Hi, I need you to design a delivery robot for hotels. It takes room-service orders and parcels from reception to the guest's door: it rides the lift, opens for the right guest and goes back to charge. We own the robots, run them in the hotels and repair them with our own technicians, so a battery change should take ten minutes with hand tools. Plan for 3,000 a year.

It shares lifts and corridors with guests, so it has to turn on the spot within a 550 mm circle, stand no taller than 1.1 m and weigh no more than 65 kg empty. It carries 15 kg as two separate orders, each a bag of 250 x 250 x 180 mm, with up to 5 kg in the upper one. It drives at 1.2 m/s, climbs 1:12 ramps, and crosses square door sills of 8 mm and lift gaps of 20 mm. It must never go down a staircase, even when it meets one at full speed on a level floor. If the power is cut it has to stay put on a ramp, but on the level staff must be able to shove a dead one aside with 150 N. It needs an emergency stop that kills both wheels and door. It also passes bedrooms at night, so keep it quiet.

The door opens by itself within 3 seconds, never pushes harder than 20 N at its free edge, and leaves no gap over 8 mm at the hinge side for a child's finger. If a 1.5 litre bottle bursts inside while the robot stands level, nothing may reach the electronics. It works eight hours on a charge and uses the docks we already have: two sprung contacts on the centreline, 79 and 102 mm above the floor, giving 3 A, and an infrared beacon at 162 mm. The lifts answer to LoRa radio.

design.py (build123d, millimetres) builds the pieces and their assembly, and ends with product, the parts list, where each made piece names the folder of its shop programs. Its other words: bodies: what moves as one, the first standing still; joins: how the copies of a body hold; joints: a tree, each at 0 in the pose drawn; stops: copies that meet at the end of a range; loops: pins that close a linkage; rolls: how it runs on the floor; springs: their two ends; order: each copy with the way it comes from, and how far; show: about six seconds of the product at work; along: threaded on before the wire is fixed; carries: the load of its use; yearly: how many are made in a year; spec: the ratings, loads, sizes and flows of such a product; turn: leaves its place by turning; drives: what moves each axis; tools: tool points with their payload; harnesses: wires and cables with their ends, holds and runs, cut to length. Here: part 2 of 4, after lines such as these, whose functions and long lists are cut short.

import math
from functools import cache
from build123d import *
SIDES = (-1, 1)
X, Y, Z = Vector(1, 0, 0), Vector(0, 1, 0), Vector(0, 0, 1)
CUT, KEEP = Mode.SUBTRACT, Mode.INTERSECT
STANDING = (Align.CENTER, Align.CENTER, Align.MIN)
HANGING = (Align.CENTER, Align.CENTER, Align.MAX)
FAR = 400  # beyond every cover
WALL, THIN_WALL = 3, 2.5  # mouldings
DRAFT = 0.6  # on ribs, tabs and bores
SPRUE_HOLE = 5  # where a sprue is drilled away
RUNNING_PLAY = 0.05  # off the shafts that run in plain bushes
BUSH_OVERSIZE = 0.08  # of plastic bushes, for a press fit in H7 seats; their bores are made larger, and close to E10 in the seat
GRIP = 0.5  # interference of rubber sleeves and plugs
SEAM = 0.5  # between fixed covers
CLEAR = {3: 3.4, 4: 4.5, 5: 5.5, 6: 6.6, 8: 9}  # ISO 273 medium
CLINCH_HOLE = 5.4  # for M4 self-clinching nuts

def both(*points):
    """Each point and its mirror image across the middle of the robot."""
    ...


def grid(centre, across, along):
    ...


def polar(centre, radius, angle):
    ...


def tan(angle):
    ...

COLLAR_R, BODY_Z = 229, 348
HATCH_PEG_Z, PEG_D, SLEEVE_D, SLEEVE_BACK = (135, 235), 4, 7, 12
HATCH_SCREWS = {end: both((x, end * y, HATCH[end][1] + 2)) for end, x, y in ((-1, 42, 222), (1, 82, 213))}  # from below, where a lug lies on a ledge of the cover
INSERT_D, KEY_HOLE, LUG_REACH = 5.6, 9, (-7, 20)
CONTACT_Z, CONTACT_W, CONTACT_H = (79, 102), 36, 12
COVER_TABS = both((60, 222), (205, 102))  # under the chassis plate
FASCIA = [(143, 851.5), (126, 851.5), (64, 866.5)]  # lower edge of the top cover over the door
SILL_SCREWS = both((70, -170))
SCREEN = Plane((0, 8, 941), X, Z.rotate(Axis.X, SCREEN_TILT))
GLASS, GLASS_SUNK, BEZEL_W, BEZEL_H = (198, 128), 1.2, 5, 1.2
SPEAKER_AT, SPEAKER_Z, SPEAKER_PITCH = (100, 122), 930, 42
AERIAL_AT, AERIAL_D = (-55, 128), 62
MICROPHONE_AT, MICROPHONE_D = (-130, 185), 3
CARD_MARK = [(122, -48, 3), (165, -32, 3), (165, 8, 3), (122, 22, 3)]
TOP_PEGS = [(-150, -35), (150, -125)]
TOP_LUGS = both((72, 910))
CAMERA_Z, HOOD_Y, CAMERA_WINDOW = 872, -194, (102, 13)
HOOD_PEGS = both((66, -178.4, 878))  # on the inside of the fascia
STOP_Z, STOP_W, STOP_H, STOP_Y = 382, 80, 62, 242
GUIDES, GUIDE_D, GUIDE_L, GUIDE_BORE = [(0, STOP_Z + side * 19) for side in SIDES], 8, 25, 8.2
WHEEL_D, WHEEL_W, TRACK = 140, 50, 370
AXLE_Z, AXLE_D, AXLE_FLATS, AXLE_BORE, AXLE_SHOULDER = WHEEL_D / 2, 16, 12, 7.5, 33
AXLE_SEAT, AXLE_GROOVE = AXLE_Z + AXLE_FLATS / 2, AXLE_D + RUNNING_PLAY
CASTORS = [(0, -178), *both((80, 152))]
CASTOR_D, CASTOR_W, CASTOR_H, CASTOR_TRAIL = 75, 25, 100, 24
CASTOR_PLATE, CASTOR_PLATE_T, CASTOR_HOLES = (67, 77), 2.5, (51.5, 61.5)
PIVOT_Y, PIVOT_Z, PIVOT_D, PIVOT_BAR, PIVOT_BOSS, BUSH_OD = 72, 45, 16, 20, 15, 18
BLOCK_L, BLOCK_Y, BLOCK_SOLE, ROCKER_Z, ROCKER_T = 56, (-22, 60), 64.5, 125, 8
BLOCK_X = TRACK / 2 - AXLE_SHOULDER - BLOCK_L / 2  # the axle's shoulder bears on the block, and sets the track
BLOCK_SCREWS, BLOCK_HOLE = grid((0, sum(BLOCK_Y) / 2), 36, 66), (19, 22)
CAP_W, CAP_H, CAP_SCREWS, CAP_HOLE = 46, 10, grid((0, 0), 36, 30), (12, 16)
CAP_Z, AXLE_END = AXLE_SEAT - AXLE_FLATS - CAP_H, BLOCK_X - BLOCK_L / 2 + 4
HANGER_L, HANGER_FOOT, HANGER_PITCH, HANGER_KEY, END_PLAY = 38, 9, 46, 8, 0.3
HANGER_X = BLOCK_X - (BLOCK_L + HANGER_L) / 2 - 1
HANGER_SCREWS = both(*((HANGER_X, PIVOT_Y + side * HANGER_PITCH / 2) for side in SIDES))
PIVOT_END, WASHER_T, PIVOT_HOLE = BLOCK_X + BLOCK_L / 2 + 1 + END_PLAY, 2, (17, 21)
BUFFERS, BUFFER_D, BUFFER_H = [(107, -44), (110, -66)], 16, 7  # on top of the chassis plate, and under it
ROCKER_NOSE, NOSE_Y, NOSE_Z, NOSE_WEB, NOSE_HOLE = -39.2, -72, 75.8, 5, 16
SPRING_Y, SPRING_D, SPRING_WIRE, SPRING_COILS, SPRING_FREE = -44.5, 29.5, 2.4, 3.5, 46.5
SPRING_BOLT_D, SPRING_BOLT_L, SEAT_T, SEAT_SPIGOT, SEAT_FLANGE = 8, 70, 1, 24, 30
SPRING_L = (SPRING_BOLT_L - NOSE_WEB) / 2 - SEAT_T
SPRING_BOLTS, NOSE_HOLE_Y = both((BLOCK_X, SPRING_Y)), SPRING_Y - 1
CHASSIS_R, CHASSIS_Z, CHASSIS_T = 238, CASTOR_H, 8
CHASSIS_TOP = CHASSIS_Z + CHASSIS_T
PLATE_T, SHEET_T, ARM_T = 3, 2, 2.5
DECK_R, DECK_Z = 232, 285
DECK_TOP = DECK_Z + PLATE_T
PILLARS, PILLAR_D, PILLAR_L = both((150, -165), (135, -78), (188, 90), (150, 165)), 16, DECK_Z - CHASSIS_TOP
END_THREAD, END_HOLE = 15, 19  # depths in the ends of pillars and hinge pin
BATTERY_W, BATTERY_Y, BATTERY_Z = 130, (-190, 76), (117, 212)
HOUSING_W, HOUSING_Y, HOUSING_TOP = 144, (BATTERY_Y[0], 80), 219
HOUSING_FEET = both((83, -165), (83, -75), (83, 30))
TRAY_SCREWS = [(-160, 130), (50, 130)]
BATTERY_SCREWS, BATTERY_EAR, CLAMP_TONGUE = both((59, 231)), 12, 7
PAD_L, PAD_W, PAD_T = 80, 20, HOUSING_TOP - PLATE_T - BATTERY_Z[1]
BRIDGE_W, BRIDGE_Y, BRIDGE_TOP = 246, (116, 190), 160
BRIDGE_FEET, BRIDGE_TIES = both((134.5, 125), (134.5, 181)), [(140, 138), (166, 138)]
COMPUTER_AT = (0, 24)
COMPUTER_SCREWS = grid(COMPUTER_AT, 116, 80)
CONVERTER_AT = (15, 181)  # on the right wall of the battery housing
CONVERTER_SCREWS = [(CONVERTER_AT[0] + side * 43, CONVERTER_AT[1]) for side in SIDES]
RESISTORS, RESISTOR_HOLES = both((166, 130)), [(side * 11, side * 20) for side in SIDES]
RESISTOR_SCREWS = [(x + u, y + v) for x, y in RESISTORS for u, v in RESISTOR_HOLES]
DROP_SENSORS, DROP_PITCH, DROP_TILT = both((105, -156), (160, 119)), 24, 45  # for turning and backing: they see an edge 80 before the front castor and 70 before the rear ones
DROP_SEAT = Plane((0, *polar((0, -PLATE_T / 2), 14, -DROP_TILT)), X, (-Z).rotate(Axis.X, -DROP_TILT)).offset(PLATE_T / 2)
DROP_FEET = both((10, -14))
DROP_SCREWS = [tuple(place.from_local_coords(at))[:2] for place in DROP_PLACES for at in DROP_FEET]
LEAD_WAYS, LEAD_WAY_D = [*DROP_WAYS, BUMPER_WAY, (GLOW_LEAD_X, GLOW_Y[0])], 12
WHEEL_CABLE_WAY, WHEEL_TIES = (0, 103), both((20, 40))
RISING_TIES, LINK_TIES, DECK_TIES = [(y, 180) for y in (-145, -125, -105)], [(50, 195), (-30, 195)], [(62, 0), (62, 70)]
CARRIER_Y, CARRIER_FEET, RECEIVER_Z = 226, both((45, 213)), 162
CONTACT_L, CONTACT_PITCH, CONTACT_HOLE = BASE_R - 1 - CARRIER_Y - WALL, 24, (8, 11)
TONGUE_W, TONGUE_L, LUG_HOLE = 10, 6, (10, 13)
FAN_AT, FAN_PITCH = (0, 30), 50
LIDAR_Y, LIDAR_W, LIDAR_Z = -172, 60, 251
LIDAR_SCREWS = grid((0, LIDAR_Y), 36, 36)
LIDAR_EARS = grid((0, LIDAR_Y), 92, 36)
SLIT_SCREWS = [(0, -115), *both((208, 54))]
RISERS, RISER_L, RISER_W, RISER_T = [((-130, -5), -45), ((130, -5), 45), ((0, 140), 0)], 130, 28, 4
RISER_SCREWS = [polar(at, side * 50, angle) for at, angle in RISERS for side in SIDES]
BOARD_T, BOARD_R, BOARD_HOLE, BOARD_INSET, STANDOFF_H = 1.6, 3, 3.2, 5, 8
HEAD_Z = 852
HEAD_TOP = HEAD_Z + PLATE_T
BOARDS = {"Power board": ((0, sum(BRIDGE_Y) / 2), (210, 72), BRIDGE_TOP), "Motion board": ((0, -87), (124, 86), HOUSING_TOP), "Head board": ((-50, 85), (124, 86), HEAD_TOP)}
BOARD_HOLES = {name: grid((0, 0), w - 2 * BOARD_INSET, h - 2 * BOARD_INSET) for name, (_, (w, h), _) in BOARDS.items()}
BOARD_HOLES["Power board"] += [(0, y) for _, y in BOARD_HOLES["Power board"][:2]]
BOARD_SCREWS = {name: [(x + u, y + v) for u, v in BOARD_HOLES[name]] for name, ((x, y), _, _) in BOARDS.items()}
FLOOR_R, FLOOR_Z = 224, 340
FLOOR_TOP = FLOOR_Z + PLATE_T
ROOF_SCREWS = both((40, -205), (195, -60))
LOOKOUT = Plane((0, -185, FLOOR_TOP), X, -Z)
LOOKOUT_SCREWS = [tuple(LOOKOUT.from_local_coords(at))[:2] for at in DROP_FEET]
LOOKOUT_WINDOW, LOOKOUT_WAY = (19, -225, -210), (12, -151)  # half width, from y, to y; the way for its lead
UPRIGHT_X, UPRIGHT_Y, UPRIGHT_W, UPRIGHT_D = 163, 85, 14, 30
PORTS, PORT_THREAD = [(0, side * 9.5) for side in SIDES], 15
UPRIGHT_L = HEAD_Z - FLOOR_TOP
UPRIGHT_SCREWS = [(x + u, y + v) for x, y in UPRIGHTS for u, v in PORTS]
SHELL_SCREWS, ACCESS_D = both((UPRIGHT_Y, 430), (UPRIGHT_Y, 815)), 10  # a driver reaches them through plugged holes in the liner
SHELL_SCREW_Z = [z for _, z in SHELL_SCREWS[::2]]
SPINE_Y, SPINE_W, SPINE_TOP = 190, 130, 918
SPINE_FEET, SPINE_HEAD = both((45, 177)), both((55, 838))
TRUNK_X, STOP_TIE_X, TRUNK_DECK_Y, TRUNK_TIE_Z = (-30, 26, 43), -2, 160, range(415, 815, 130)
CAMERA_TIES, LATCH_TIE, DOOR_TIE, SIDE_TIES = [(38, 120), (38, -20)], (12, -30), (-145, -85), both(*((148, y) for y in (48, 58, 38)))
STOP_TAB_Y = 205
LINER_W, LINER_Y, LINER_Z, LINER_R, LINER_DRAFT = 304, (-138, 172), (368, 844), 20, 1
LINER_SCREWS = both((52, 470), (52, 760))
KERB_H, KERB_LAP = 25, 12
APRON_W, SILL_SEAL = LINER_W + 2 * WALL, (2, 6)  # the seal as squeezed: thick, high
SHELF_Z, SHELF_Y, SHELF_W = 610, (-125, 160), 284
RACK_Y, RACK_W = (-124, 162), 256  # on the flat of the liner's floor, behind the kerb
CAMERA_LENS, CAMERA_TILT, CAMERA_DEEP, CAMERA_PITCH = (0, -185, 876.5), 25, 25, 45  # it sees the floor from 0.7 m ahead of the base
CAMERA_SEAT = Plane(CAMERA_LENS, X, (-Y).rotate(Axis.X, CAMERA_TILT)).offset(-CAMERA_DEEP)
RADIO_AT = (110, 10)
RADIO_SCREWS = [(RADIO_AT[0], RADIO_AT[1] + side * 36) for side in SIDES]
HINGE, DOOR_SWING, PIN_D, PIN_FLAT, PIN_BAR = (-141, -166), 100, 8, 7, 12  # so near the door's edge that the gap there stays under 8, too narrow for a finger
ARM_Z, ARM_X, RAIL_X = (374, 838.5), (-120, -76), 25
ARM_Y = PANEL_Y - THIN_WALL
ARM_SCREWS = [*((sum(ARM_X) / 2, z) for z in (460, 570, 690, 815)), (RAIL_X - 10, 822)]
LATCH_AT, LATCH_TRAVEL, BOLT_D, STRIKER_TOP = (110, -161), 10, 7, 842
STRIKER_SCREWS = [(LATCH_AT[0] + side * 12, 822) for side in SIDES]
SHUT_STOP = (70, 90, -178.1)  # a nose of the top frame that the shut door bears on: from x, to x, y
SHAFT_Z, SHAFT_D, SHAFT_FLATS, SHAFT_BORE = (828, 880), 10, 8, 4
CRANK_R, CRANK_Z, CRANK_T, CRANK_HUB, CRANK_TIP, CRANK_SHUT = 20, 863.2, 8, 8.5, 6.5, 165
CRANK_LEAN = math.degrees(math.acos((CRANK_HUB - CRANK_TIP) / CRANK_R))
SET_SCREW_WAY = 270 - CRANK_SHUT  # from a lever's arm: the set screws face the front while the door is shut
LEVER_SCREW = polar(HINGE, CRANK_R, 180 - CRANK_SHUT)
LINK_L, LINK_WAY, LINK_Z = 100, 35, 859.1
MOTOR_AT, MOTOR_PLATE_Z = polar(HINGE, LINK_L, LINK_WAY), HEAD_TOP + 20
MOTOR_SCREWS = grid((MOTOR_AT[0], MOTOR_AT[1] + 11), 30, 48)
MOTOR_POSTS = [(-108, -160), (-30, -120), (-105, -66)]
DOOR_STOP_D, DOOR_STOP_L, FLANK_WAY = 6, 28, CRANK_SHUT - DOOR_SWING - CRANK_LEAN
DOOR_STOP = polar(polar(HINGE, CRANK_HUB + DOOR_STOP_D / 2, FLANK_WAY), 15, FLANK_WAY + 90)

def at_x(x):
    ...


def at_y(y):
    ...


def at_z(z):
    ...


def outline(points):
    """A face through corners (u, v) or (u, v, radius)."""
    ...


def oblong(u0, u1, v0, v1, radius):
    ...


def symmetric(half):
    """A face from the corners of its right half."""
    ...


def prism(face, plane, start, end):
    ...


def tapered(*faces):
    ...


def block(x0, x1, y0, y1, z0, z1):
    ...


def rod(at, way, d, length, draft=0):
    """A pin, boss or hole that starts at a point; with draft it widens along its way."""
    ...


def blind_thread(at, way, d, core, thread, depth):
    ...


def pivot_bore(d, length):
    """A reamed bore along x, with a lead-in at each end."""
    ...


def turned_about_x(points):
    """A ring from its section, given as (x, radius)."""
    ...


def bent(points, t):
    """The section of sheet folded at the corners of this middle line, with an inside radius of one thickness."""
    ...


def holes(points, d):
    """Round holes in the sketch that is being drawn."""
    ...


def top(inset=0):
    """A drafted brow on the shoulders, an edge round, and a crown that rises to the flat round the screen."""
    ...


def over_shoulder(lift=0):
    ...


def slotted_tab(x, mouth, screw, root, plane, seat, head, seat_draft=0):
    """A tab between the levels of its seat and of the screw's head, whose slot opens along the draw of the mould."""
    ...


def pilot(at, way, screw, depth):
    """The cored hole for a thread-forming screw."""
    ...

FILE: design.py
# Cargo bay


def liner_section(y, inset):
    inset += (y - LINER_Y[0]) * tan(LINER_DRAFT)
    return oblong(inset - LINER_W / 2, LINER_W / 2 - inset, LINER_Z[0] + inset, LINER_Z[1] - inset, LINER_R - inset)


def bay_side(y):
    return LINER_W / 2 - WALL - (y - LINER_Y[0]) * tan(LINER_DRAFT)


def liner_box(inset=0):
    box = tapered(*(at_y(y) * liner_section(y, inset) for y in (LINER_Y[0] - inset, LINER_Y[1] - inset)))
    return box.fillet(8 - inset, box.faces().sort_by(Axis.Y)[-1].edges())


def liner_moulding():
    front, back = LINER_Y
    with BuildPart() as liner:
        add(liner_box())
        with BuildSketch(at_y(front)):  # rim for the door seal, and an apron that stands on the cargo floor
            add(symmetric([(APRON_W / 2, FLOOR_TOP, 2), (APRON_W / 2, LINER_Z[1] + WALL, LINER_R + WALL)]))
        extrude(amount=-WALL)
        for x in (-110, -25, 25, 110):  # ribs under the floor
            add(tapered(*(at_y(y) * oblong(x - t, x + t, low, LINER_Z[0] + 7, 0.3) for y, t, low in ((front + 1, 2.1, FLOOR_TOP + 0.1), (front + 160, 0.65, FLOOR_TOP + 12)))))
        for x, z in LINER_SCREWS:
            add(rod((x, SPINE_Y, z), -Y, 6.5, SPINE_Y - back + 1, 1))
            add(pilot((x, SPINE_Y, z), -Y, 2.9, SPINE_Y - back + 0.5), mode=CUT)
        add(liner_box(WALL), mode=CUT)
        for side in SIDES:  # ledges for the shelf
            ledge = tapered(*(at_y(y) * oblong(side * x, side * 153, SHELF_Z - t, SHELF_Z, 0.4) for y, x, t in ((front + 6, 136, 1.6), (back - 1, 132, 4.3))))
            add(ledge & liner_box(WALL / 2))
    return liner.part


def make_liner():
    with BuildPart() as liner:
        add(liner_moulding())
        add(rod((0, SPINE_Y, SHELF_Z + 8), -Y, SPRUE_HOLE, 30), mode=CUT)  # where the sprue stood, behind the lip of the shelf
        add([rod((-FAR, y, z), X, ACCESS_D, 2 * FAR) for y, z in SHELL_SCREWS], mode=CUT)
    return liner.part


def kerb_plug(inset=0):
    """The mouth of the liner, as deep as the kerb is bonded into it."""
    front = LINER_Y[0]
    return tapered(at_y(front + inset) * liner_section(front, WALL + 1.2 * inset), at_y(front + KERB_LAP + inset) * liner_section(front + KERB_LAP, WALL + 0.9 * inset))


def make_bay_kerb():
    """Solvent-welded across the mouth, it makes the floor of the bay a tub."""
    front, high = LINER_Y[0], LINER_Z[0] + WALL + KERB_H
    with BuildPart() as kerb:
        add(kerb_plug())
        add(kerb_plug(THIN_WALL), mode=CUT)
        with BuildSketch(Plane.YZ):
            add(outline([(front, BODY_Z), (front, high, 1), (front + THIN_WALL + 1, high - 0.1), (front + KERB_LAP + 1, high - 5), (front + KERB_LAP + 1, BODY_Z)]))
        extrude(amount=FAR, both=True, mode=KEEP)
    return kerb.part


def make_shelf():
    with BuildPart() as shelf:
        with BuildSketch(Plane.YZ):
            add(bent([(SHELF_Y[0], 16), (SHELF_Y[0], SHEET_T / 2), (SHELF_Y[1], SHEET_T / 2), (SHELF_Y[1], 16)], SHEET_T))
        extrude(amount=SHELF_W / 2, both=True)
    return shelf.part


def make_bay_rack():
    """Keeps the lower bag out of the tub; its legs are cut to the slope of the liner's floor."""
    (front, back), leg, high = RACK_Y, (RACK_W - SHEET_T) / 2, LINER_Z[0] + WALL + KERB_H
    with BuildPart() as rack:
        with BuildSketch(at_y(back)):
            add(bent([(-leg, LINER_Z[0]), (-leg, high - SHEET_T / 2), (leg, high - SHEET_T / 2), (leg, LINER_Z[0])], SHEET_T))
        extrude(amount=back - front)
        add(liner_box(WALL), mode=KEEP)
        with BuildSketch(at_z(high)):  # drains
            with GridLocations(50, 50, 4, 5):
                Circle(6)
        extrude(amount=-SHEET_T, mode=CUT)
    return rack.part


# Top


def top_region():
    """Above the shoulders, and the fascia that comes down to the door, with a notch for the camera."""
    fascia = prism(symmetric([(FASCIA[0][0], 900), *FASCIA]), at_y, -FAR, -165)
    return over_shoulder(SEAM) + fascia - prism(symmetric([(62, 800), (56, 894, 4)]), at_y, -FAR, -165)


def bezel():
    """The bead round the screen, which stands just above the glass."""
    def ring(high, more):
        x, y = (size / 2 + more for size in GLASS)
        return SCREEN.offset(high) * oblong(-x, x, -y, y, 8 + more)

    return tapered(ring(-BEZEL_H, BEZEL_W + 1), ring(BEZEL_H, BEZEL_W - 1)) - tapered(ring(-2 * BEZEL_H, 0), ring(2 * BEZEL_H, 2))


def top_cover_moulding():
    with BuildPart() as cover:
        add(top())
        add(top(WALL), mode=CUT)
        add(top_region(), mode=KEEP)
        add(bezel())
        with BuildSketch(SCREEN.offset(1)):
            RectangleRounded(GLASS[0] + 0.6, GLASS[1] + 0.6, 8)
        extrude(amount=-1 - GLASS_SUNK, mode=CUT)
        with BuildSketch(SCREEN):
            RectangleRounded(GLASS[0] - 10, GLASS[1] - 10, 4)
        extrude(amount=10, dir=-Z, mode=CUT)
        add([rod((*AERIAL_AT, 900), Z, AERIAL_D, 80) - top(1), prism(outline(CARD_MARK), at_z, 900, 980) - top(1)], mode=CUT)
        bosses = [(x, y, SPEAKER_Z) for x, y in grid(SPEAKER_AT, SPEAKER_PITCH, SPEAKER_PITCH)]
        pegs = [(x, y, HEAD_TOP + 2) for x, y in TOP_PEGS]
        lugs = [slotted_tab(x, z - 6, z, 960, at_y, SPINE_Y + SHEET_T, SPINE_Y + SHEET_T + THIN_WALL) for x, z in TOP_LUGS]
        add([shape & top(WALL / 2) for shape in [*(rod(at, Z, 6, 30, 1) for at in bosses), *(rod(at, Z, 9, 90, DRAFT) for at in pegs), *lugs]])
        add([rod((x, y, z - 11), Z, 7.9, 11, 1) for x, y, z in pegs])
        add([pilot(at, Z, 2.9, 30) & top(THIN_WALL) for at in bosses], mode=CUT)
        add([rod((x, y, z - 11), Z, 5.9, 100, -0.5) & top(THIN_WALL) for x, y, z in pegs], mode=CUT)
        with BuildSketch(at_z(SPEAKER_Z)):
            with Locations(SPEAKER_AT), GridLocations(7, 7, 6, 5):
                Circle(1.5)
            with Locations(MICROPHONE_AT):
                Circle(MICROPHONE_D / 2)
        extrude(amount=30, mode=CUT)
    return cover.part


def make_top_cover():
    with BuildPart() as cover:
        add(top_cover_moulding())
        add([rod((x, y + 1, z), -Y, SLEEVE_D, 2 * WALL) for x, y, z in HOOD_PEGS], mode=CUT)
    return cover.part


def hood(inset=0):
    """The camera's hood, whose tongue drops into the notch of the door."""
    def section(y, half, high, lift):
        low = lift + inset
        return at_y(y) * symmetric([(0, 857 + low), (52 - 0.6 * low, 850.5 + low, 5 - inset), (63.5 - 0.6 * low, 867 + low), (half - inset, 867 + low), (half - inset, high - 1.4 * inset, 11 - inset)])

    return tapered(section(HOOD_Y + inset, 73, 886 + inset, 0.6), section(HOOD_Y + 16 + inset, 79, 902 + inset, 0))


def make_camera_hood():
    with BuildPart() as cowl:
        add(hood())
        add([hood(2), top()], mode=CUT)
        for x, y, z in HOOD_PEGS:
            peg = rod((x, y + 2, z), -Y, PEG_D - 0.1, y + 1 - HOOD_Y, DRAFT)
            add(peg.chamfer(0.8, None, [peg.edges().sort_by(Axis.Y)[-1]]))
        with BuildSketch(at_y(HOOD_Y)):
            with Locations((0, CAMERA_Z)):
                SlotOverall(*CAMERA_WINDOW)
        extrude(amount=-2, mode=CUT)
    return cowl.part


def make_camera_window():
    with BuildPart() as window:
        with BuildSketch():
            SlotOverall(CAMERA_WINDOW[0] - 0.4, CAMERA_WINDOW[1] - 0.4)
        extrude(amount=1.5)
        with BuildSketch():
            SlotOverall(CAMERA_WINDOW[0] + 5, CAMERA_WINDOW[1] + 5)
        extrude(amount=-1.2)
    return window.part


# Running gear and base frame


def tie_bridges(points, angle=0, mode=CUT):
    """Two slots with a bar between them, for a cable tie."""
    add([Pos(*p) * Rot(0, 0, angle) * oblong(side * 3, side * 7, -4, 4, 1.5) for p in points for side in SIDES], mode=mode)


def make_chassis_plate():
    wheel_in, wheel_out, wheel, inner, front = (TRACK - WHEEL_W) / 2 - 4, (TRACK + WHEEL_W) / 2 + 4, WHEEL_D / 2 + 3, BLOCK_X - BLOCK_L / 2 - 3, BLOCK_Y[0] - 7.5
    key_end, key = HANGER_X - HANGER_L / 2 - 1, HANGER_KEY / 2 + 0.15
    well = [(inner, front, 4), (wheel_in, front, 3), (wheel_in, -wheel, 6), (wheel_out, -wheel, 8), (wheel_out, PIVOT_Y + key, 10),
            (key_end, PIVOT_Y + key, 1), (key_end, PIVOT_Y - key, 1), (inner, PIVOT_Y - key, 1)]
    with BuildPart() as plate:
        with BuildSketch():
            Circle(CHASSIS_R)
            add([outline([(side * x, y, r) for x, y, r in well]) for side in SIDES], mode=CUT)
            with Locations(*((x, y + 1) for x, y in CASTORS[1:])):
                RectangleRounded(CASTOR_PLATE[0] + 7, CASTOR_PLATE[1] + 19, 6, mode=CUT)
            add(oblong(-30, 30, 203, FAR, 5), mode=CUT)  # for the charging contacts
            with Locations(WHEEL_CABLE_WAY):
                RectangleRounded(58, 26, 8, mode=CUT)
            with Locations(*((x, BATTERY_Y[0] - PLATE_T + CHASSIS_T / 2) for x, _ in BATTERY_SCREWS)):  # for the tongues of the battery clamp
                RectangleRounded(BATTERY_EAR + 4, CHASSIS_T, 1, mode=CUT)
            holes(PILLARS + both(*BUFFERS) + [(x + side * 6.5, y) for x, y in WHEEL_TIES for side in SIDES], CLEAR[6])
            holes(LEAD_WAYS, LEAD_WAY_D)
            holes([at[:2] for end in SIDES for at in HATCH_SCREWS[end]], KEY_HOLE)
            holes(grid(CASTORS[0], *CASTOR_HOLES), 8)
            holes(HANGER_SCREWS + SPRING_BOLTS, 6)
            holes(HOUSING_FEET + BRIDGE_FEET + CARRIER_FEET + DROP_SCREWS + [(x, end * y) for x, y in COVER_TABS for end in SIDES], 4)
            holes(RESISTOR_SCREWS, 3)
        extrude(amount=CHASSIS_T)
    return plate.part


def pivot_profile():
    """Radius and height along the upper half of the rocker shaft."""
    journal, thick, shoulder = (PIVOT_D - RUNNING_PLAY) / 2, PIVOT_BAR / 2, HANGER_X - HANGER_L / 2
    return [(journal - 1, PIVOT_END), (journal, PIVOT_END - 1), (journal, shoulder), (thick - 0.5, shoulder), (thick, shoulder - 0.5)]


def make_rocker_shaft():
    """One shaft carries both rockers, and keeps the wheels parallel."""
    with BuildPart() as shaft:
        with BuildSketch(Plane.XZ):
            add(outline([(0, PIVOT_END), *pivot_profile(), *((r, -z) for r, z in pivot_profile()[::-1]), (0, -PIVOT_END)]))
        revolve()
        for side in SIDES:
            add(blind_thread((0, 0, side * PIVOT_END), Z * -side, 8, 6.8, *PIVOT_HOLE), mode=CUT)
    return shaft.part


def hanger_section():
    """An extrusion, drawn about the shaft; its key stands in a slot of the chassis plate."""
    boss, high, ear = PIVOT_D / 2 + 6, CHASSIS_Z - PIVOT_Z, HANGER_PITCH / 2 + 8
    with BuildSketch() as section:
        add(symmetric([(boss, -boss, 10), (boss, high - HANGER_FOOT, 2), (ear, high - HANGER_FOOT, 1), (ear, high, 1), (HANGER_KEY / 2, high, 0.4), (HANGER_KEY / 2, high + 4, 1)]))
        add(oblong(-7, 7, boss + 2, high - HANGER_FOOT, 3), mode=CUT)
    return section.sketch.face()


def make_shaft_hanger():
    with BuildPart() as hanger:
        extrude(Plane.YZ * hanger_section(), HANGER_L / 2, both=True)
        add([pivot_bore(PIVOT_D, HANGER_L), rod((0, 0, 0), -Z, 4, 20)], mode=CUT)  # H7, with a set screw
        add([rod((0, side * HANGER_PITCH / 2, 0), Z, CLEAR[6], 60) for side in SIDES], mode=CUT)
    return hanger.part


def block_section(stock=0):
    """An extrusion, drawn about the shaft: the boss, and the groove for the axle with its milling stock."""
    (front, back), boss, groove, seat, low = BLOCK_Y, PIVOT_BOSS, AXLE_GROOVE / 2 - stock, AXLE_SEAT - stock, BLOCK_SOLE
    with BuildSketch() as section:
        with Locations((-PIVOT_Y, -PIVOT_Z)):
            add(outline([(front, low, 2), (-groove - 1 - stock, low), (-groove, low + 1 + stock), (-groove, seat), (groove, seat), (groove, low + 1 + stock), (groove + 1 + stock, low),
                         (PIVOT_Y - boss, low, 10), (PIVOT_Y - boss, PIVOT_Z - boss, 14), (PIVOT_Y + boss, PIVOT_Z - boss, 14), (PIVOT_Y + boss, low, 15), (back, CHASSIS_Z - 8, 10),
                         (back, ROCKER_Z, 1), (front, ROCKER_Z, 1)]))
            add(oblong(front + 17, back - 17, AXLE_SEAT + 11, ROCKER_Z - 10, 4), mode=CUT)
            add(outline([(28, low + 7, 3), (PIVOT_Y, low + 7, 2), (PIVOT_Y - 9, low + 16, 3), (28, low + 16, 3)]), mode=CUT)
    return section.sketch.face()


def make_wheel_block():
    """The groove takes the hub motor's axle, 16 with flats 12 across, and holds it parallel to the rocker shaft."""
    with BuildPart() as carrier:
        extrude(Plane.YZ * block_section(), BLOCK_L / 2, both=True)
        add(pivot_bore(BUSH_OD, BLOCK_L), mode=CUT)  # H7 seats for 16 x 18 bushes
        for x, y in CAP_SCREWS:
            add(blind_thread((x, y - PIVOT_Y, BLOCK_SOLE - PIVOT_Z), Z, 5, 4.2, *CAP_HOLE), mode=CUT)
        for x, y in BLOCK_SCREWS:
            add(blind_thread((x, y - PIVOT_Y, ROCKER_Z - PIVOT_Z), -Z, 6, 5, *BLOCK_HOLE), mode=CUT)
    return carrier.part


def make_rocker_spring():
    with BuildPart() as spring:
        Cylinder(SPRING_D / 2, SPRING_L, align=STANDING)
        Hole(SPRING_D / 2 - SPRING_WIRE)
    return spring.part


def make_rocker_plate():
    """Joins the wheel block to the rear castor, and meets the upper buffer; it turns over for the left side."""
    inner, outer, (x, y), (wide, long) = BLOCK_X - BLOCK_L / 2, BLOCK_X + BLOCK_L / 2, CASTORS[2], (size / 2 for size in CASTOR_PLATE)
    with BuildPart() as plate:
        with BuildSketch():
            add(outline([(inner, ROCKER_NOSE, 4), (BLOCK_X, ROCKER_NOSE, 8), (outer, BLOCK_Y[0] - 3, 8), (outer, 76, 15), (x + wide, 105, 10), (x + wide, y + long, 6),
                         (x - wide, y + long, 6), (x - wide, y - long, 6), (inner, 82, 20)]))
            holes([(BLOCK_X + u, v) for u, v in BLOCK_SCREWS], CLEAR[6])
            holes(grid((x, y), *CASTOR_HOLES), 8)
        extrude(amount=ROCKER_T)
    return plate.part


def pad_section():
    with BuildSketch() as section:
        RectangleRounded(CASTOR_PLATE[1], ROCKER_Z - CASTOR_H, 1)
        RectangleRounded(CASTOR_HOLES[1] - 14, 9, 2, mode=CUT)
    return section.sketch.face()


def make_castor_pad():
    with BuildPart() as pad:
        extrude(Plane.YZ * pad_section(), CASTOR_PLATE[0] / 2, both=True)
        with Locations(*grid((0, 0), *CASTOR_HOLES)):
            Hole(CLEAR[8] / 2)
    return pad.part


def cap_section():
    """An extrusion: the bar under the axle, and a nose that seats both springs in its web and meets the lower buffer."""
    half, high = CAP_W / 2, CAP_Z + CAP_H
    under, over = (CHASSIS_Z - (SPRING_BOLT_L - side * NOSE_WEB) / 2 for side in SIDES)
    before, behind = (SPRING_Y + side * (SPRING_D / 2 + 0.75) for side in SIDES)
    return outline([(half, CAP_Z, 2), (half, high, 1), (-half, high, 1.5), (-half, over + 3, 2), (behind, over + 3, 1), (behind, over, 0.7), (before, over, 0.7), (before, over + 3, 1),
                    (before - 4, NOSE_Z, 1), (NOSE_Y, NOSE_Z, 1), (NOSE_Y, over, 2), (before - 4, under - 2, 2), (before, under - 2, 1), (before, under, 0.7), (behind, under, 0.7),
                    (behind, under - 3, 3), (-half, CAP_Z, 3)])


def make_axle_cap():
    """It presses on the axle's lower flat, which stands 0.5 out of the wheel block."""
    with BuildPart() as cap:
        extrude(Plane.YZ * cap_section(), BLOCK_L / 2, both=True)
        add([rod((x, y, 0), Z, CLEAR[5], FAR) for x, y in CAP_SCREWS], mode=CUT)
        add(rod((0, NOSE_HOLE_Y, 0), Z, NOSE_HOLE, FAR), mode=CUT)
    return cap.part


def make_pillar():
    with BuildPart() as pillar:
        Cylinder(PILLAR_D / 2, PILLAR_L, align=STANDING)
        for z, way in ((0, Z), (PILLAR_L, -Z)):
            add(blind_thread((0, 0, z), way, 6, 5, END_THREAD, END_HOLE), mode=CUT)
    return pillar.part


def make_battery_housing():
    """A tunnel over the battery; its roof carries the computer and the motion board."""
    wall, roof, foot = (HOUSING_W - PLATE_T) / 2, HOUSING_TOP - PLATE_T / 2, CHASSIS_TOP + PLATE_T / 2
    (front, back), gap = HOUSING_Y, BATTERY_SCREWS[1][0] - BATTERY_EAR / 2
    with BuildPart() as housing:
        with BuildSketch(at_y(back)):
            add(bent([(-wall - 20, foot), (-wall, foot), (-wall, roof), (wall, roof), (wall, foot), (wall + 20, foot)], PLATE_T))
        extrude(amount=back - front - 10)
        with BuildSketch(Plane.YZ):  # the lips that the battery clamp is screwed to
            add(bent([(front + 20, roof), (front + PLATE_T / 2, roof), (front + PLATE_T / 2, HOUSING_TOP + 19)], PLATE_T))
        extrude(amount=gap + BATTERY_EAR, both=True)
        add(prism(oblong(-gap, gap, -FAR, LIDAR_Y + LIDAR_W / 2 + 4, 5), at_z, BATTERY_Z[1], FAR), mode=CUT)  # the lidar drops into the empty bay, and leaves by the front hatch
        with BuildSketch(at_z(HOUSING_TOP)):
            with Locations(*COMPUTER_SCREWS, *BOARD_SCREWS["Motion board"]):
                Circle(3 / 2)
            with Locations(*HOUSING_FEET):
                Circle(CLEAR[4] / 2)
        extrude(amount=-HOUSING_TOP, mode=CUT)
        for side, rising, level in ((-1, RISING_TIES[:1], LINK_TIES), (1, RISING_TIES, [])):
            with BuildSketch(Plane.YZ):
                tie_bridges(rising, mode=Mode.ADD)
                if level:
                    tie_bridges(level, 90, Mode.ADD)
            extrude(amount=side * FAR, mode=CUT)
        add([rod((-FAR, y, z), X, CLEAR[3], 2 * FAR) for y, z in TRAY_SCREWS], mode=CUT)
        add([rod((0, y, z), X, 3, FAR) for y, z in CONVERTER_SCREWS], mode=CUT)
        add([rod((x, front, z), Y, 4, PLATE_T) for x, z in BATTERY_SCREWS], mode=CUT)
    return housing.part


def make_battery_tray():
    wall, floor, (front, back) = HOUSING_W / 2 - 1.5 * PLATE_T, BATTERY_Z[0] - PLATE_T / 2, BATTERY_Y
    stop = back + PAD_T + PLATE_T / 2
    with BuildPart() as tray:
        with BuildSketch(at_y(back - 4)):
            add(bent([(-wall, floor + 22), (-wall, floor), (wall, floor), (wall, floor + 22)], PLATE_T))
        extrude(amount=back - front - 14)
        with BuildSketch(Plane.YZ):  # the end stop
            add(bent([(back - 10, floor), (stop, floor), (stop, floor + 27)], PLATE_T))
        extrude(amount=PAD_L / 2 + 2, both=True)
        add([rod((-FAR, y, z), X, 3, 2 * FAR) for y, z in TRAY_SCREWS], mode=CUT)
    return tray.part


def make_battery_clamp():
    """Shuts the pack in against the pad of the end stop: its tongues stand in the chassis plate, and its ears are screwed to the housing."""
    (x, z), (low, high) = BATTERY_SCREWS[1], BATTERY_Z
    inner, outer, tip, sole = x - BATTERY_EAR / 2, x + BATTERY_EAR / 2, CHASSIS_TOP - CLAMP_TONGUE, CHASSIS_TOP + 2
    with BuildPart() as clamp:
        with BuildSketch():
            add(symmetric([(inner, sole, 1.5), (inner, tip, 3), (outer, tip, 3), (outer, z + 7, 3), (inner - 2, z + 7, 3), (inner - 10, high, 4)]))
            add(oblong(-43, 43, low + 15, high - 15, 6), mode=CUT)  # for the pack's handle
            holes(BATTERY_SCREWS, CLEAR[4])
        extrude(amount=PLATE_T)
    return clamp.part


def make_board_bridge():
    """Carries the power board over the rockers, behind the rear hatch."""
    wall, roof, foot = (BRIDGE_W - PLATE_T) / 2, BRIDGE_TOP - PLATE_T / 2, CHASSIS_TOP + PLATE_T / 2
    front, back = BRIDGE_Y
    with BuildPart() as bridge:
        with BuildSketch(at_y(back)):
            add(bent([(-wall - 19.5, foot), (-wall, foot), (-wall, roof), (wall, roof), (wall, foot), (wall + 19.5, foot)], PLATE_T))
        extrude(amount=back - front)
        with BuildSketch(at_z(BRIDGE_TOP)):
            add([oblong(side * 7, side * 88, front + 14, back - 14, 8) for side in SIDES])
            with Locations(*BOARD_SCREWS["Power board"]):
                Circle(3 / 2)
            with Locations(*BRIDGE_FEET):
                Circle(CLEAR[4] / 2)
        extrude(amount=-BRIDGE_TOP, mode=CUT)
        with BuildSketch(Plane.YZ):
            tie_bridges(BRIDGE_TIES, mode=Mode.ADD)
        extrude(amount=FAR, both=True, mode=CUT)
    return bridge.part


def make_sensor_bracket():
    """Hangs under the chassis plate, and aims a drop sensor toward -y; turned over on the cargo floor, it carries the floor sensor."""
    knee = (0, -PLATE_T / 2)
    with BuildPart() as bracket:
        with BuildSketch(Plane.YZ):
            add(bent([(-20, knee[1]), knee, polar(knee, 22, -DROP_TILT)], PLATE_T))
        extrude(amount=17, both=True)
        with Locations(*DROP_FEET):
            Hole(CLEAR[4] / 2)
        with BuildSketch(DROP_SEAT):
            RectangleRounded(11, 7, 1.5)  # passes the sensor's plug
            with Locations(*both((DROP_PITCH / 2, 0))):
                Circle(3 / 2)
        extrude(amount=-PLATE_T, mode=CUT)
    return bracket.part


def make_charging_contact():
    """Its tongue reaches through the carrier, so that the cable lug is screwed straight onto the brass."""
    with BuildPart() as contact:
        with BuildSketch(Plane.YZ):
            add(oblong(-TONGUE_L, CONTACT_L, -CONTACT_H / 2, CONTACT_H / 2, 1))
        extrude(amount=CONTACT_W / 2, both=True)
        for side in SIDES:
            add(block(side * TONGUE_W / 2, side * CONTACT_W, -TONGUE_L, 0, -CONTACT_H, CONTACT_H), mode=CUT)
            add(blind_thread((side * CONTACT_PITCH / 2, 0, 0), Y, 4, 3.3, *CONTACT_HOLE), mode=CUT)
        add(blind_thread((0, -TONGUE_L, 0), Y, 4, 3.3, *LUG_HOLE), mode=CUT)
    return contact.part


def make_deck():
    with BuildPart() as deck:
        with BuildSketch():
            Circle(DECK_R)
            with Locations((0, LIDAR_Y)):
                RectangleRounded(LIDAR_W + 4, LIDAR_W + 4, 4, mode=CUT)
            add([oblong(-62, 62, 172, 212, 10), oblong(-40, 40, -90, -40, 10)], mode=CUT)  # ways for the trunk and the fan's lead
            tie_bridges(DECK_TIES + [(x, TRUNK_DECK_Y) for x in (*TRUNK_X, STOP_TIE_X)])
            holes([FAN_AT], 57)
            holes(PILLARS, CLEAR[6])
            holes(RISER_SCREWS, CLEAR[4])
            holes(LIDAR_EARS + SLIT_SCREWS + grid(FAN_AT, FAN_PITCH, FAN_PITCH), 3)
        extrude(amount=PLATE_T)
    return deck.part


def make_lidar_bracket():
    wall, floor, ear = LIDAR_W / 2 + 4, LIDAR_Z - SHEET_T / 2, DECK_Z - SHEET_T / 2
    with BuildPart() as bracket:
        with BuildSketch(at_y(LIDAR_Y)):
            add(bent([(-wall - 17, ear), (-wall, ear), (-wall, floor), (wall, floor), (wall, ear), (wall + 17, ear)], SHEET_T))
        extrude(amount=26, both=True)
        add([rod((x, y, 0), Z, CLEAR[3], FAR) for x, y in LIDAR_SCREWS + LIDAR_EARS], mode=CUT)
    return bracket.part


def make_riser():
    """A channel that carries the body across the slit; its screws lie on the x axis."""
    web, high = 10 - RISER_W + RISER_T / 2, FLOOR_Z - DECK_TOP - RISER_T / 2
    with BuildPart() as riser:
        with BuildSketch(Plane.YZ):
            add(bent([(10, RISER_T / 2), (web, RISER_T / 2), (web, high), (10, high)], RISER_T))
        extrude(amount=RISER_L / 2, both=True)
        with Locations(*both((50, 0))):
            Hole(4 / 2)
    return riser.part

# Body frame


def make_cargo_floor():
    with BuildPart() as floor:
        with BuildSketch():
            Circle(FLOOR_R)
            add([oblong(-62, 62, SPINE_Y + 2, FAR, 3), oblong(-90, 90, 20, 110, 20)], mode=CUT)  # ways for the trunk and the cooling air
            add(oblong(-LOOKOUT_WINDOW[0], LOOKOUT_WINDOW[0], -FAR, LOOKOUT.origin.Y - 6, 4), mode=CUT)
            with Locations(LOOKOUT_WAY):
                RectangleRounded(18, 14, 5, mode=CUT)
            holes(LOOKOUT_SCREWS, 4)
            holes(UPRIGHT_SCREWS + [HINGE], CLEAR[5])
            holes(RISER_SCREWS, CLEAR[4])
            holes(SILL_SCREWS + SPINE_FEET, 3)
            holes(ROOF_SCREWS, CLEAR[3])
        extrude(amount=PLATE_T)
        with BuildSketch(Plane.YZ):  # the tab for the stop switch
            add(bent([(SPINE_Y, PLATE_T / 2), (STOP_TAB_Y + PLATE_T / 2, PLATE_T / 2), (STOP_TAB_Y + PLATE_T / 2, STOP_Z - FLOOR_Z + 26)], PLATE_T))
        extrude(amount=15, both=True)
        add(rod((0, STOP_TAB_Y, STOP_Z - FLOOR_Z), Y, 16.2, PLATE_T), mode=CUT)  # IEC 60947-5-1 panel hole
        add([rod((x, STOP_TAB_Y, z - FLOOR_Z), Y, CLEAR[4], PLATE_T) for x, z in GUIDES], mode=CUT)
    return floor.part


def upright_section():
    """An extrusion with a hollow between two screw ports."""
    with BuildSketch() as section:
        RectangleRounded(UPRIGHT_W, UPRIGHT_D, 3)
        RectangleRounded(8, 9, 1, mode=CUT)
        holes(PORTS, 4.2)
    return section.sketch.face()


def make_upright():
    with BuildPart() as upright:
        extrude(upright_section(), UPRIGHT_L)
        add([rod((x, y, z), way, 5, PORT_THREAD) for x, y in PORTS for z, way in ((0, Z), (UPRIGHT_L, -Z))], mode=CUT)
        add([rod((-UPRIGHT_W / 2, 0, z - FLOOR_TOP), X, CLEAR[4], UPRIGHT_W) for z in SHELL_SCREW_Z], mode=CUT)
    return upright.part


def make_spine():
    """Stiffens the frame, holds the liner's back and the top cover, and carries the trunk."""
    middle = SPINE_Y + SHEET_T / 2
    with BuildPart() as spine:
        with BuildSketch(Plane.YZ):
            add(bent([(middle - 22, FLOOR_TOP + SHEET_T / 2), (middle, FLOOR_TOP + SHEET_T / 2), (middle, FLOOR_TOP + 15)], SHEET_T))
        extrude(amount=SPINE_W / 2, both=True)
        with BuildSketch(at_y(SPINE_Y)):
            add(symmetric([(SPINE_W / 2, FLOOR_TOP + 10), (SPINE_W / 2, HEAD_Z - 6), (84, SPINE_TOP, 4), (62, SPINE_TOP, 4), (44, HEAD_Z - 6, 6)]))
            add([oblong(-20, 20, STOP_Z - 25, STOP_Z + 25, 6), oblong(-15, 15, 470, 590, 10), oblong(-15, 15, 650, 770, 10)], mode=CUT)
            tie_bridges([(x, z) for x in TRUNK_X for z in TRUNK_TIE_Z])
            holes(LINER_SCREWS + SPINE_HEAD, CLEAR[3])
            holes(TOP_LUGS, CLINCH_HOLE)
        extrude(amount=-SHEET_T)
        add([rod((x, y, FLOOR_TOP), Z, CLEAR[3], SHEET_T) for x, y in SPINE_FEET], mode=CUT)
    return spine.part


def make_top_frame():
    front, notch, back, left, (stop_from, stop_to, stop) = -175.5, -134, SPINE_Y - 15, HINGE[0] - 10, SHUT_STOP
    tab = CAMERA_SEAT.offset(-PLATE_T / 2).from_local_coords((0, 8)) - Z * HEAD_Z
    with BuildPart() as frame:
        with BuildSketch():
            add(outline([(left, front, 9), (-42, front, 3), (-42, notch, 3), (48, notch, 3), (48, front, 3), (stop_from - 3, front), (stop_from, stop, 2), (stop_to, stop, 2), (stop_to + 3, front),
                         (140, front, 10), (172, -135, 10), (172, back, 45), (-172, back, 45), (-172, -125, 10), (left, -145, 5)]))
            add([oblong(55, 145, 70, 155, 15), oblong(55, 135, -130, -50, 15)], mode=CUT)
            holes(UPRIGHT_SCREWS, CLEAR[5])
            tie_bridges([*CAMERA_TIES, LATCH_TIE, DOOR_TIE])
            tie_bridges(SIDE_TIES, 90)
            holes(TOP_PEGS, 12)
            holes([HINGE], 12)  # H7 seat for a 10 x 12 bush
            holes([LATCH_AT], 9)
            holes([DOOR_STOP], DOOR_STOP_D + 0.5)
            holes(MOTOR_POSTS + BOARD_SCREWS["Head board"] + RADIO_SCREWS + [(LATCH_AT[0] + side * 19, LATCH_AT[1]) for side in SIDES], 3)
        extrude(amount=PLATE_T)
        with BuildSketch(Plane.YZ):  # up, for the camera
            add(bent([(notch + 5, PLATE_T / 2), (tab.Y + (tab.Z - PLATE_T / 2) * tan(CAMERA_TILT), PLATE_T / 2), (tab.Y, tab.Z)], PLATE_T))
        extrude(amount=29, both=True)
        with BuildSketch(Plane.YZ):  # down, for the spine
            add(bent([(back - 5, PLATE_T / 2), (SPINE_Y - PLATE_T / 2, PLATE_T / 2), (SPINE_Y - PLATE_T / 2, -22)], PLATE_T))
        extrude(amount=SPINE_W / 2, both=True)
        add([rod(CAMERA_SEAT.from_local_coords(at) - Z * HEAD_Z, -CAMERA_SEAT.z_dir, CLEAR[3], PLATE_T) for at in both((CAMERA_PITCH / 2, 0))], mode=CUT)
        add([rod((x, SPINE_Y, z - HEAD_Z), -Y, 3, PLATE_T) for x, z in SPINE_HEAD], mode=CUT)
    return frame.part


# Door mechanism


def make_hinge_arm():
    """One strap with an arm at each end, so that both pivots stay in line; the upper arm runs on as a rail across the door."""
    web, low, high = ARM_Y - ARM_T / 2, ARM_Z[0], ARM_Z[1] - ARM_T
    with BuildPart() as arm:
        with BuildSketch(at_y(ARM_Y)):
            with Locations((sum(ARM_X) / 2, sum(ARM_Z) / 2)):
                Rectangle(ARM_X[1] - ARM_X[0], high - low - 20)
        extrude(amount=ARM_T)
        for z, leg, end, eye, tip in ((low, 24, ARM_X[1], 7.5, HINGE[1] - 4), (high, -24, RAIL_X, CRANK_HUB, HINGE[1] - CRANK_HUB)):
            with BuildSketch(at_x(ARM_X[0])):
                add(bent([(tip, z + ARM_T / 2), (web, z + ARM_T / 2), (web, z + leg)], ARM_T))
            extrude(amount=end - ARM_X[0])
            with BuildSketch(at_z(z)):
                root = ARM_Y - 3 * ARM_T
                add(outline([(HINGE[0], tip), (ARM_X[1], tip), (ARM_X[1], root), (ARM_X[0], root), polar(HINGE, eye, 110)]))
                with Locations(HINGE):
                    Circle(eye)
            extrude(amount=ARM_T)
            add(rod((*HINGE, z), Z, SHAFT_D, ARM_T), mode=CUT)  # H7, for an 8 x 10 bush below and the door shaft above
        add([rod((*LEVER_SCREW, high), Z, CLEAR[5], ARM_T), *(rod((x, ARM_Y, z), -Y, CLEAR[4], ARM_T) for x, z in ARM_SCREWS)], mode=CUT)
    return arm.part


def make_striker():
    with BuildPart() as striker:
        with BuildSketch(Plane.YZ):
            add(bent([(-ARM_T / 2, -27), (-ARM_T / 2, -ARM_T / 2), (-26, -ARM_T / 2)], ARM_T))
        extrude(amount=20, both=True)
        with BuildSketch():  # 1 clear behind the bolt, where it locks, and 3 on the other sides
            with Locations((0, LATCH_AT[1] - ARM_Y - 1)):
                RectangleRounded(BOLT_D + 6, BOLT_D + 4, 2)
        extrude(amount=-ARM_T, mode=CUT)
        add([rod((x - LATCH_AT[0], 0, z - STRIKER_TOP), -Y, CLEAR[4], ARM_T) for x, z in STRIKER_SCREWS], mode=CUT)
    return striker.part


def pin_profile():
    journal, thick, shoulder = (PIN_D - RUNNING_PLAY) / 2, PIN_BAR / 2, ARM_Z[0] - 1 - FLOOR_TOP
    return [(thick - 0.5, 0), (thick, 0.5), (thick, shoulder - 0.3), (thick - 0.3, shoulder), (journal, shoulder), (journal, shoulder + 4.5), (journal - 0.7, shoulder + 5.2)]


def make_hinge_pin():
    with BuildPart() as pin:
        with BuildSketch(Plane.XZ):
            Polygon((0, 0), *pin_profile(), (0, pin_profile()[-1][1]), align=None)
        revolve()
        add(blind_thread((0, 0, 0), Z, 5, 4.2, END_THREAD, END_HOLE), mode=CUT)
    return pin.part


def shaft_flats():
    """From and to, along the door shaft: a pair for each lever."""
    return [(z - SHAFT_Z[0], z - SHAFT_Z[0] + CRANK_T) for z in (SHAFT_Z[0], CRANK_Z)]


def shaft_profile():
    thick, journal, step, length = (SHAFT_D - RUNNING_PLAY) / 2, (PIN_D - RUNNING_PLAY) / 2, shaft_flats()[1][1], SHAFT_Z[1] - SHAFT_Z[0]
    return [(thick - 0.5, 0), (thick, 0.5), (thick, step - 0.5), (thick - 0.5, step), (journal, step), (journal, length - 0.5), (journal - 0.5, length)]


def make_door_shaft():
    """Hollow, for the wires of the door's light; it bears the 17 N m of a hand that pushes the door against its stop."""
    with BuildPart() as shaft:
        with BuildSketch(Plane.XZ):
            Polygon((SHAFT_BORE / 2, 0), *shaft_profile(), (SHAFT_BORE / 2, shaft_profile()[-1][1]), align=None)
        revolve()
        add([block(-SHAFT_D, SHAFT_D, side * SHAFT_FLATS / 2, side * SHAFT_D, *span) for span in shaft_flats() for side in SIDES], mode=CUT)
    return shaft.part


def crank_outline():
    with BuildSketch() as shape:
        Polygon(polar((0, 0), CRANK_HUB, -CRANK_LEAN), polar((CRANK_R, 0), CRANK_TIP, -CRANK_LEAN), polar((CRANK_R, 0), CRANK_TIP, CRANK_LEAN), polar((0, 0), CRANK_HUB, CRANK_LEAN), align=None)
        Circle(CRANK_HUB)
        with Locations((CRANK_R, 0)):
            Circle(CRANK_TIP)
            Circle(5 / 2, mode=CUT)
    return shape.sketch.face()


def keyed_lever(d, near, far):
    """A lever for a shaft with flats at these distances from its axis; a set screw on the near flat takes up the play."""
    with BuildPart() as lever:
        extrude(crank_outline(), CRANK_T)
        with BuildSketch(Plane.XY.rotated((0, 0, SET_SCREW_WAY))):
            Circle(d / 2 + 0.1)
            with Locations(((near - far) / 2, 0)):
                Rectangle(near + far + 0.2, 2 * d, mode=KEEP)
        extrude(amount=CRANK_T, mode=CUT)
        add(rod((0, 0, CRANK_T / 2), X.rotate(Axis.Z, SET_SCREW_WAY), 4, CRANK_HUB + 1), mode=CUT)
    return lever.part


def make_door_lever():
    """One on each end of the door shaft: the upper takes the link and meets the stop pin; the lower, turned over, turns the hinge arm."""
    return keyed_lever(SHAFT_D, SHAFT_FLATS / 2, SHAFT_FLATS / 2)


def make_crank():
    return keyed_lever(PIN_D, PIN_FLAT - PIN_D / 2, PIN_D)  # for a D shaft of 8


def make_door_link():
    with BuildPart() as link:
        with BuildSketch():
            with Locations((LINK_L / 2, 0)):
                SlotCenterToCenter(LINK_L, 13)
            holes([(0, 0), (LINK_L, 0)], 8)  # H7 seats for 6 x 8 bushes
        extrude(amount=PLATE_T)
    return link.part


def make_motor_plate():
    with BuildPart() as plate:
        with BuildSketch():
            add(outline([(-150, -174.5, 8), (-98, -174.5, 8), (-23, -130, 8), (-23, -52, 8), (-112, -52, 8), (-150, -150, 8)]))
            holes([HINGE], 10)  # H7 seat for an 8 x 10 bush
            holes([MOTOR_AT], 13.3)
            holes([DOOR_STOP], DOOR_STOP_D)  # seat for an ISO 8752 spring pin
            holes(MOTOR_SCREWS, CLEAR[4])
            holes(MOTOR_POSTS, CLEAR[3])
        extrude(amount=PLATE_T)
    return plate.part


def bare_board(name):
    with BuildPart() as board:
        with BuildSketch():
            RectangleRounded(*BOARDS[name][1], BOARD_R)
            holes(BOARD_HOLES[name], BOARD_HOLE)
        extrude(amount=BOARD_T)
    return board.part


def make_power_board():
    return bare_board("Power board")


def make_motion_board():
    return bare_board("Motion board")


def make_head_board():
    return bare_board("Head board")


# Bought units, modelled to their outside sizes


PLUGS = {"RJ45": (11.9, 6.8, 13), "USB-A": (12.5, 5.2, 12), "USB-C": (8.4, 2.6, 6.5)}  # IEC 60603-7 and USB-IF socket mouths: wide, high, deep
PLUGS |= {f"JST {family} {n}": (pitch * (n - 1) + ends, high, 5) for family, pitch, ends, high in (("XH", 2.5, 5, 5.9), ("PH", 2, 4, 4.7)) for n in range(2, 6)}
SOCKETS = {  # kind, mouth, way out and way of the pins, in the unit's own frame
    "Battery": {"switch": ("JST XH 2", (0, BATTERY_Y[1], 200), Y, X), "data": ("JST XH 3", (-26, BATTERY_Y[1], 200), Y, X)},
    "Computer": {"supply": ("JST XH 5", (-36, -52, 24), -Y, X), "lidar": ("RJ45", (12, -52, 25), -Y, X), "camera": ("USB-A", (20, 52, 20), Y, X), "radio": ("RJ45", (41, 52, 20), Y, X)},
    "Lidar": {"supply": ("JST PH 4", (-12, LIDAR_W / 2, 17), Y, X), "data": ("RJ45", (12, LIDAR_W / 2, 12), Y, X)},
    "Lift radio": {"supply": ("JST XH 3", (-25, 0, 12), -X, Y), "data": ("RJ45", (0, 31, 13), Y, X)},
    "Depth camera": {"data": ("USB-C", (38, 0, 0), -Z, Y)},
    "Door motor": {"bus": ("JST XH 5", (0, 58, 16), Y, X)},
    "Touch panel": {"supply": ("JST XH 4", (-35, 8, -15), -X, Y), "speaker": ("JST PH 2", (40, 48, -15), Y, X)},
}
UNIT_PLACES = {
    "Battery": Location(), "Computer": Location((*COMPUTER_AT, HOUSING_TOP)), "Lidar": Location((0, LIDAR_Y, LIDAR_Z)), "Lift radio": Location((*RADIO_AT, HEAD_TOP)),
    "Depth camera": CAMERA_SEAT.location, "Door motor": Location((*MOTOR_AT, MOTOR_PLATE_Z + PLATE_T)), "Touch panel": SCREEN.offset(-GLASS_SUNK).location,
}


def socket_well(kind, mouth, out, row):
    wide, high, deep = PLUGS[kind]
    return Plane(mouth, row, out) * block(-wide / 2, wide / 2, -high / 2, high / 2, -deep, 0)


def sockets(unit):
    """Sinks a unit's sockets into the part that is being built."""
    add([socket_well(*socket) for socket in SOCKETS[unit].values()], mode=CUT)


def make_hub_motor_stator():
    """The fixed axle with the wound stack and the servo drive; the wheel's centre is the origin, and +x is outboard"""
    inner_end = AXLE_END - TRACK / 2
    with BuildPart() as stator:
        with BuildSketch(Plane.YZ):
            Circle(51.5)
            with PolarLocations(46, 27):
                Rectangle(14, 2.5, mode=CUT)
        extrude(amount=15, both=True)
        add([rod(X * (3 * side), X * side, d, 12) for side, d in ((-1, 74), (1, 66))], mode=CUT)
        add([rod(X * inner_end, X, AXLE_D, BLOCK_L), rod(X * -AXLE_SHOULDER, X, 22, 7), rod(X * -31, X, 17, 52), rod(X * 6, X, 62, 1.6)])
        add([block(inner_end, -AXLE_SHOULDER, -10, 10, side * AXLE_FLATS / 2, side * 10) for side in SIDES], mode=CUT)
        add(rod(X * inner_end, X, AXLE_BORE, 69), mode=CUT)
    return stator.part


def make_hub_motor_brake():
    """A ring magnet on the stator, drawn lifted; without current its springs press the lined armature on the rotor's side plate"""
    with BuildPart() as brake:
        add(turned_about_x([(-3, 22), (-3, 36.5), (-17, 36.5), (-17, 35), (-17.5, 35), (-17.5, 44), (-20.7, 44), (-20.7, 34), (-20, 34), (-20, 22)]))
    return brake.part


def make_hub_motor_bearing():
    with BuildPart() as bearing:  # 6003-2RS
        add(turned_about_x([(-5, 8.5), (5, 8.5), (5, 11), (4.6, 11), (4.6, 15), (5, 15), (5, 17.48), (-5, 17.48), (-5, 15), (-4.6, 15), (-4.6, 11), (-5, 11)]))
    return bearing.part


def make_hub_motor_rotor():
    with BuildPart() as rotor:
        add(turned_about_x([(-24.5, 8.7), (-24.5, 58, 2), (24.5, 58, 2), (24.5, 0), (22, 0), (22, 15), (21.05, 15), (21.05, 17.5), (11, 17.5), (11, 21), (21, 21), (21, 55), (15, 55),
                            (15, 52), (-15, 52), (-15, 55), (-21, 55), (-21, 21), (-11, 21), (-11, 17.5), (-21.05, 17.5), (-21.05, 15), (-22, 15), (-22, 8.7)]))
    return rotor.part


def make_tyre():
    with BuildPart() as tyre:
        add(turned_about_x([(-WHEEL_W / 2, 58), (WHEEL_W / 2, 58), (WHEEL_W / 2, WHEEL_D / 2, 7), (-WHEEL_W / 2, WHEEL_D / 2, 7)]))
        add([turned_about_x([(x - 1, WHEEL_D / 2 - 1.5), (x + 1, WHEEL_D / 2 - 1.5), (x + 1, WHEEL_D), (x - 1, WHEEL_D)]) for x in (-10, 0, 10)], mode=CUT)
    return tyre.part


def make_castor_plate():
    with BuildPart() as plate:
        with BuildSketch():
            RectangleRounded(*CASTOR_PLATE, 6)
            holes(grid((0, 0), *CASTOR_HOLES), 8.2)
        extrude(amount=-CASTOR_PLATE_T)
        with Locations((0, 0, -CASTOR_PLATE_T)):
            Cone(23, 18, 4, align=HANGING)  # upper ball race
            Cylinder(5, 11.7, align=HANGING)  # king pin
        with Locations((0, 0, -14.2)):
            Cone(4.8, 7.4, 2.4, align=HANGING)
    return plate.part


def make_castor_fork():
    crown, axle = -11.5, CASTOR_D / 2 - CASTOR_H
    with BuildPart() as fork:
        with BuildSketch(Plane.XZ):
            add(bent([(-17.25, -CASTOR_H), (-17.25, crown - 1.25), (17.25, crown - 1.25), (17.25, -CASTOR_H)], 2.5))
        extrude(amount=CASTOR_D, both=True)
        with BuildSketch(Plane.YZ):
            add(outline([(25, 0), (25, crown - 9), (-CASTOR_TRAIL + 3, axle - 11, 8), (-CASTOR_TRAIL - 14, axle - 11, 8), (-25, crown), (-25, 0)]))
        extrude(amount=CASTOR_D, both=True, mode=KEEP)
        with Locations((0, 0, crown)):
            Cone(25, 23, 4.5, align=STANDING)  # lower ball race
            Cylinder(5.1, 20, mode=CUT)
        add(rod((-25, -CASTOR_TRAIL, axle), X, 8, 50))
        with BuildSketch(at_x(19.5), at_x(-24.5)):
            with Locations((-CASTOR_TRAIL, axle)):
                RegularPolygon(6.5, 6, major_radius=False)
        extrude(amount=5)
    return fork.part


def make_castor_wheel():
    half = [(15.8, 4.1), (15.8, 9), (5, 9), (5, 25), (CASTOR_W / 2, 27), (CASTOR_W / 2, CASTOR_D / 2, 4)]
    with BuildPart() as wheel:
        add(turned_about_x(half + [(-p[0], *p[1:]) for p in half[::-1]]))
    return wheel.part


def flanged_bush(bore, outside, length, flange, oversize=BUSH_OVERSIZE):
    with BuildPart() as bush:
        Cylinder((outside + oversize) / 2, length - 1, align=HANGING)
        chamfer(bush.edges().sort_by(Axis.Z)[0], 0.4)
        Cylinder(flange / 2, 1, align=STANDING)
        Hole(bore / 2)
    return bush.part


def make_buffer():
    stem = (CLEAR[6] + GRIP) / 2
    with BuildPart() as buffer:
        with BuildSketch(Plane.XZ):
            add(outline([(0, BUFFER_H), (BUFFER_D / 2, BUFFER_H, 2), (BUFFER_D / 2, 0), (stem, 0), (stem, -6.5), (stem - 1, -7.5), (0, -7.5)]))
        revolve()
    return buffer.part


def make_spring_bolt():
    """ISO 7379; its shoulder seats on z = 0 and its thread points up."""
    with BuildPart() as bolt:
        add([rod((0, 0, 0), Z, 6, 11), rod((0, 0, 0), -Z, SPRING_BOLT_D, SPRING_BOLT_L), rod((0, 0, -SPRING_BOLT_L), -Z, 13, 5.5)])
        with BuildSketch(at_z(-SPRING_BOLT_L - 5.5)):
            RegularPolygon(2, 6, major_radius=False)
        extrude(amount=3.3, mode=CUT)
    return bolt.part


def make_hatch_insert():
    with BuildPart() as insert:
        add([rod((0, 0, 0), Z, 8, 2), rod((0, 0, 0), -Z, INSERT_D + 0.08, 2.2)])  # its knurl is 6 across
        Hole(4 / 2)
    return insert.part


def make_battery_pad():
    """Drawn as the pack squeezes it, by a third."""
    with BuildPart() as pad:
        Box(PAD_L, PAD_W, PAD_T, align=STANDING)
    return pad.part


def make_sill_seal():
    """Drawn as the sill squeezes it, by a third."""
    with BuildPart() as seal:
        Box(APRON_W, *SILL_SEAL, align=(Align.CENTER, Align.MIN, Align.MAX))
    return seal.part


def make_pivot_washer():
    with BuildPart() as washer:
        Cylinder(12, WASHER_T, align=STANDING)
        Hole(8.4 / 2)
    return washer.part


def make_guide_post():
    with BuildPart() as post:
        Cylinder(GUIDE_D / 2, GUIDE_L, align=STANDING)
        chamfer(post.edges().filter_by(GeomType.CIRCLE), 0.4)
        Hole(4 / 2)
    return post.part


def make_grommet():
    with BuildPart() as grommet:
        with BuildSketch(Plane.XZ):
            add(outline([(4, 2, 0.4), (8, 2, 0.8), (8, 0), (6, 0), (6, -PLATE_T), (6.7, -PLATE_T), (5.5, -PLATE_T - 2), (4, -PLATE_T - 2, 0.4)]))
        revolve()
    return grommet.part


def blind_plug(d):
    """For a hole of this diameter in a moulded wall"""
    neck = (d + GRIP) / 2
    with BuildPart() as plug:
        with BuildSketch(Plane.XZ):
            add(outline([(0, 1.5), (neck + 2, 1.5, 1), (neck + 2, 0), (neck, 0), (neck, -WALL), (neck + 0.6, -WALL), (neck - 0.6, -WALL - 1.2), (neck - 2, -WALL - 1.2), (neck - 2, 0), (0, 0)]))
        revolve()
    return plug.part


def make_clinch_nut():
    with BuildPart() as nut:
        add([rod((0, 0, 0), Z, 7.9, 2.2), rod((0, 0, 0), -Z, CLINCH_HOLE, 1.9)])
        Hole(4 / 2)
    return nut.part


def make_battery():
    (front, back), (low, high) = BATTERY_Y, BATTERY_Z
    with BuildPart() as battery:
        with BuildSketch(at_y(front)):
            add(oblong(-BATTERY_W / 2, BATTERY_W / 2, low, high, 5))
        extrude(amount=front - back)
        with BuildSketch(at_z(160)):  # handle
            add(bent([(-38, front + 1), (-38, front - 20), (38, front - 20), (38, front + 1)], 5))
        extrude(amount=10)
        sockets("Battery")
    return battery.part


def cased_unit(size, ears, screws, hole, fins=0):
    """A box on a flange with screw holes, with cooling fins along y if it has any."""
    with BuildPart() as unit:
        with BuildSketch():
            RectangleRounded(*ears, 3)
            holes(screws, hole)
        extrude(amount=SHEET_T)
        with BuildSketch():
            RectangleRounded(size[0], size[1], 2)
        extrude(amount=size[2])
        if fins:
            with Locations((0, 0, size[2])), GridLocations(size[0] / (fins + 1), 1, fins, 1):
                Box(size[0] / (fins + 1) / 2, size[1], size[2] / 3, mode=CUT)
    return unit.part


def about(centre, points):
    return [(p[0] - centre[0], p[1] - centre[1]) for p in points]


def make_computer():
    with BuildPart() as computer:
        add(cased_unit((104, 104, 40), (126, 96), about(COMPUTER_AT, COMPUTER_SCREWS), CLEAR[3], fins=11))
        sockets("Computer")
    return computer.part


def make_converter():
    return cased_unit((74, 60, 28), (96, 30), about(CONVERTER_AT, CONVERTER_SCREWS), CLEAR[3], fins=8)


def make_braking_resistor():
    return cased_unit((15, 50, 16), (29, 48), RESISTOR_HOLES, CLEAR[3], fins=3)
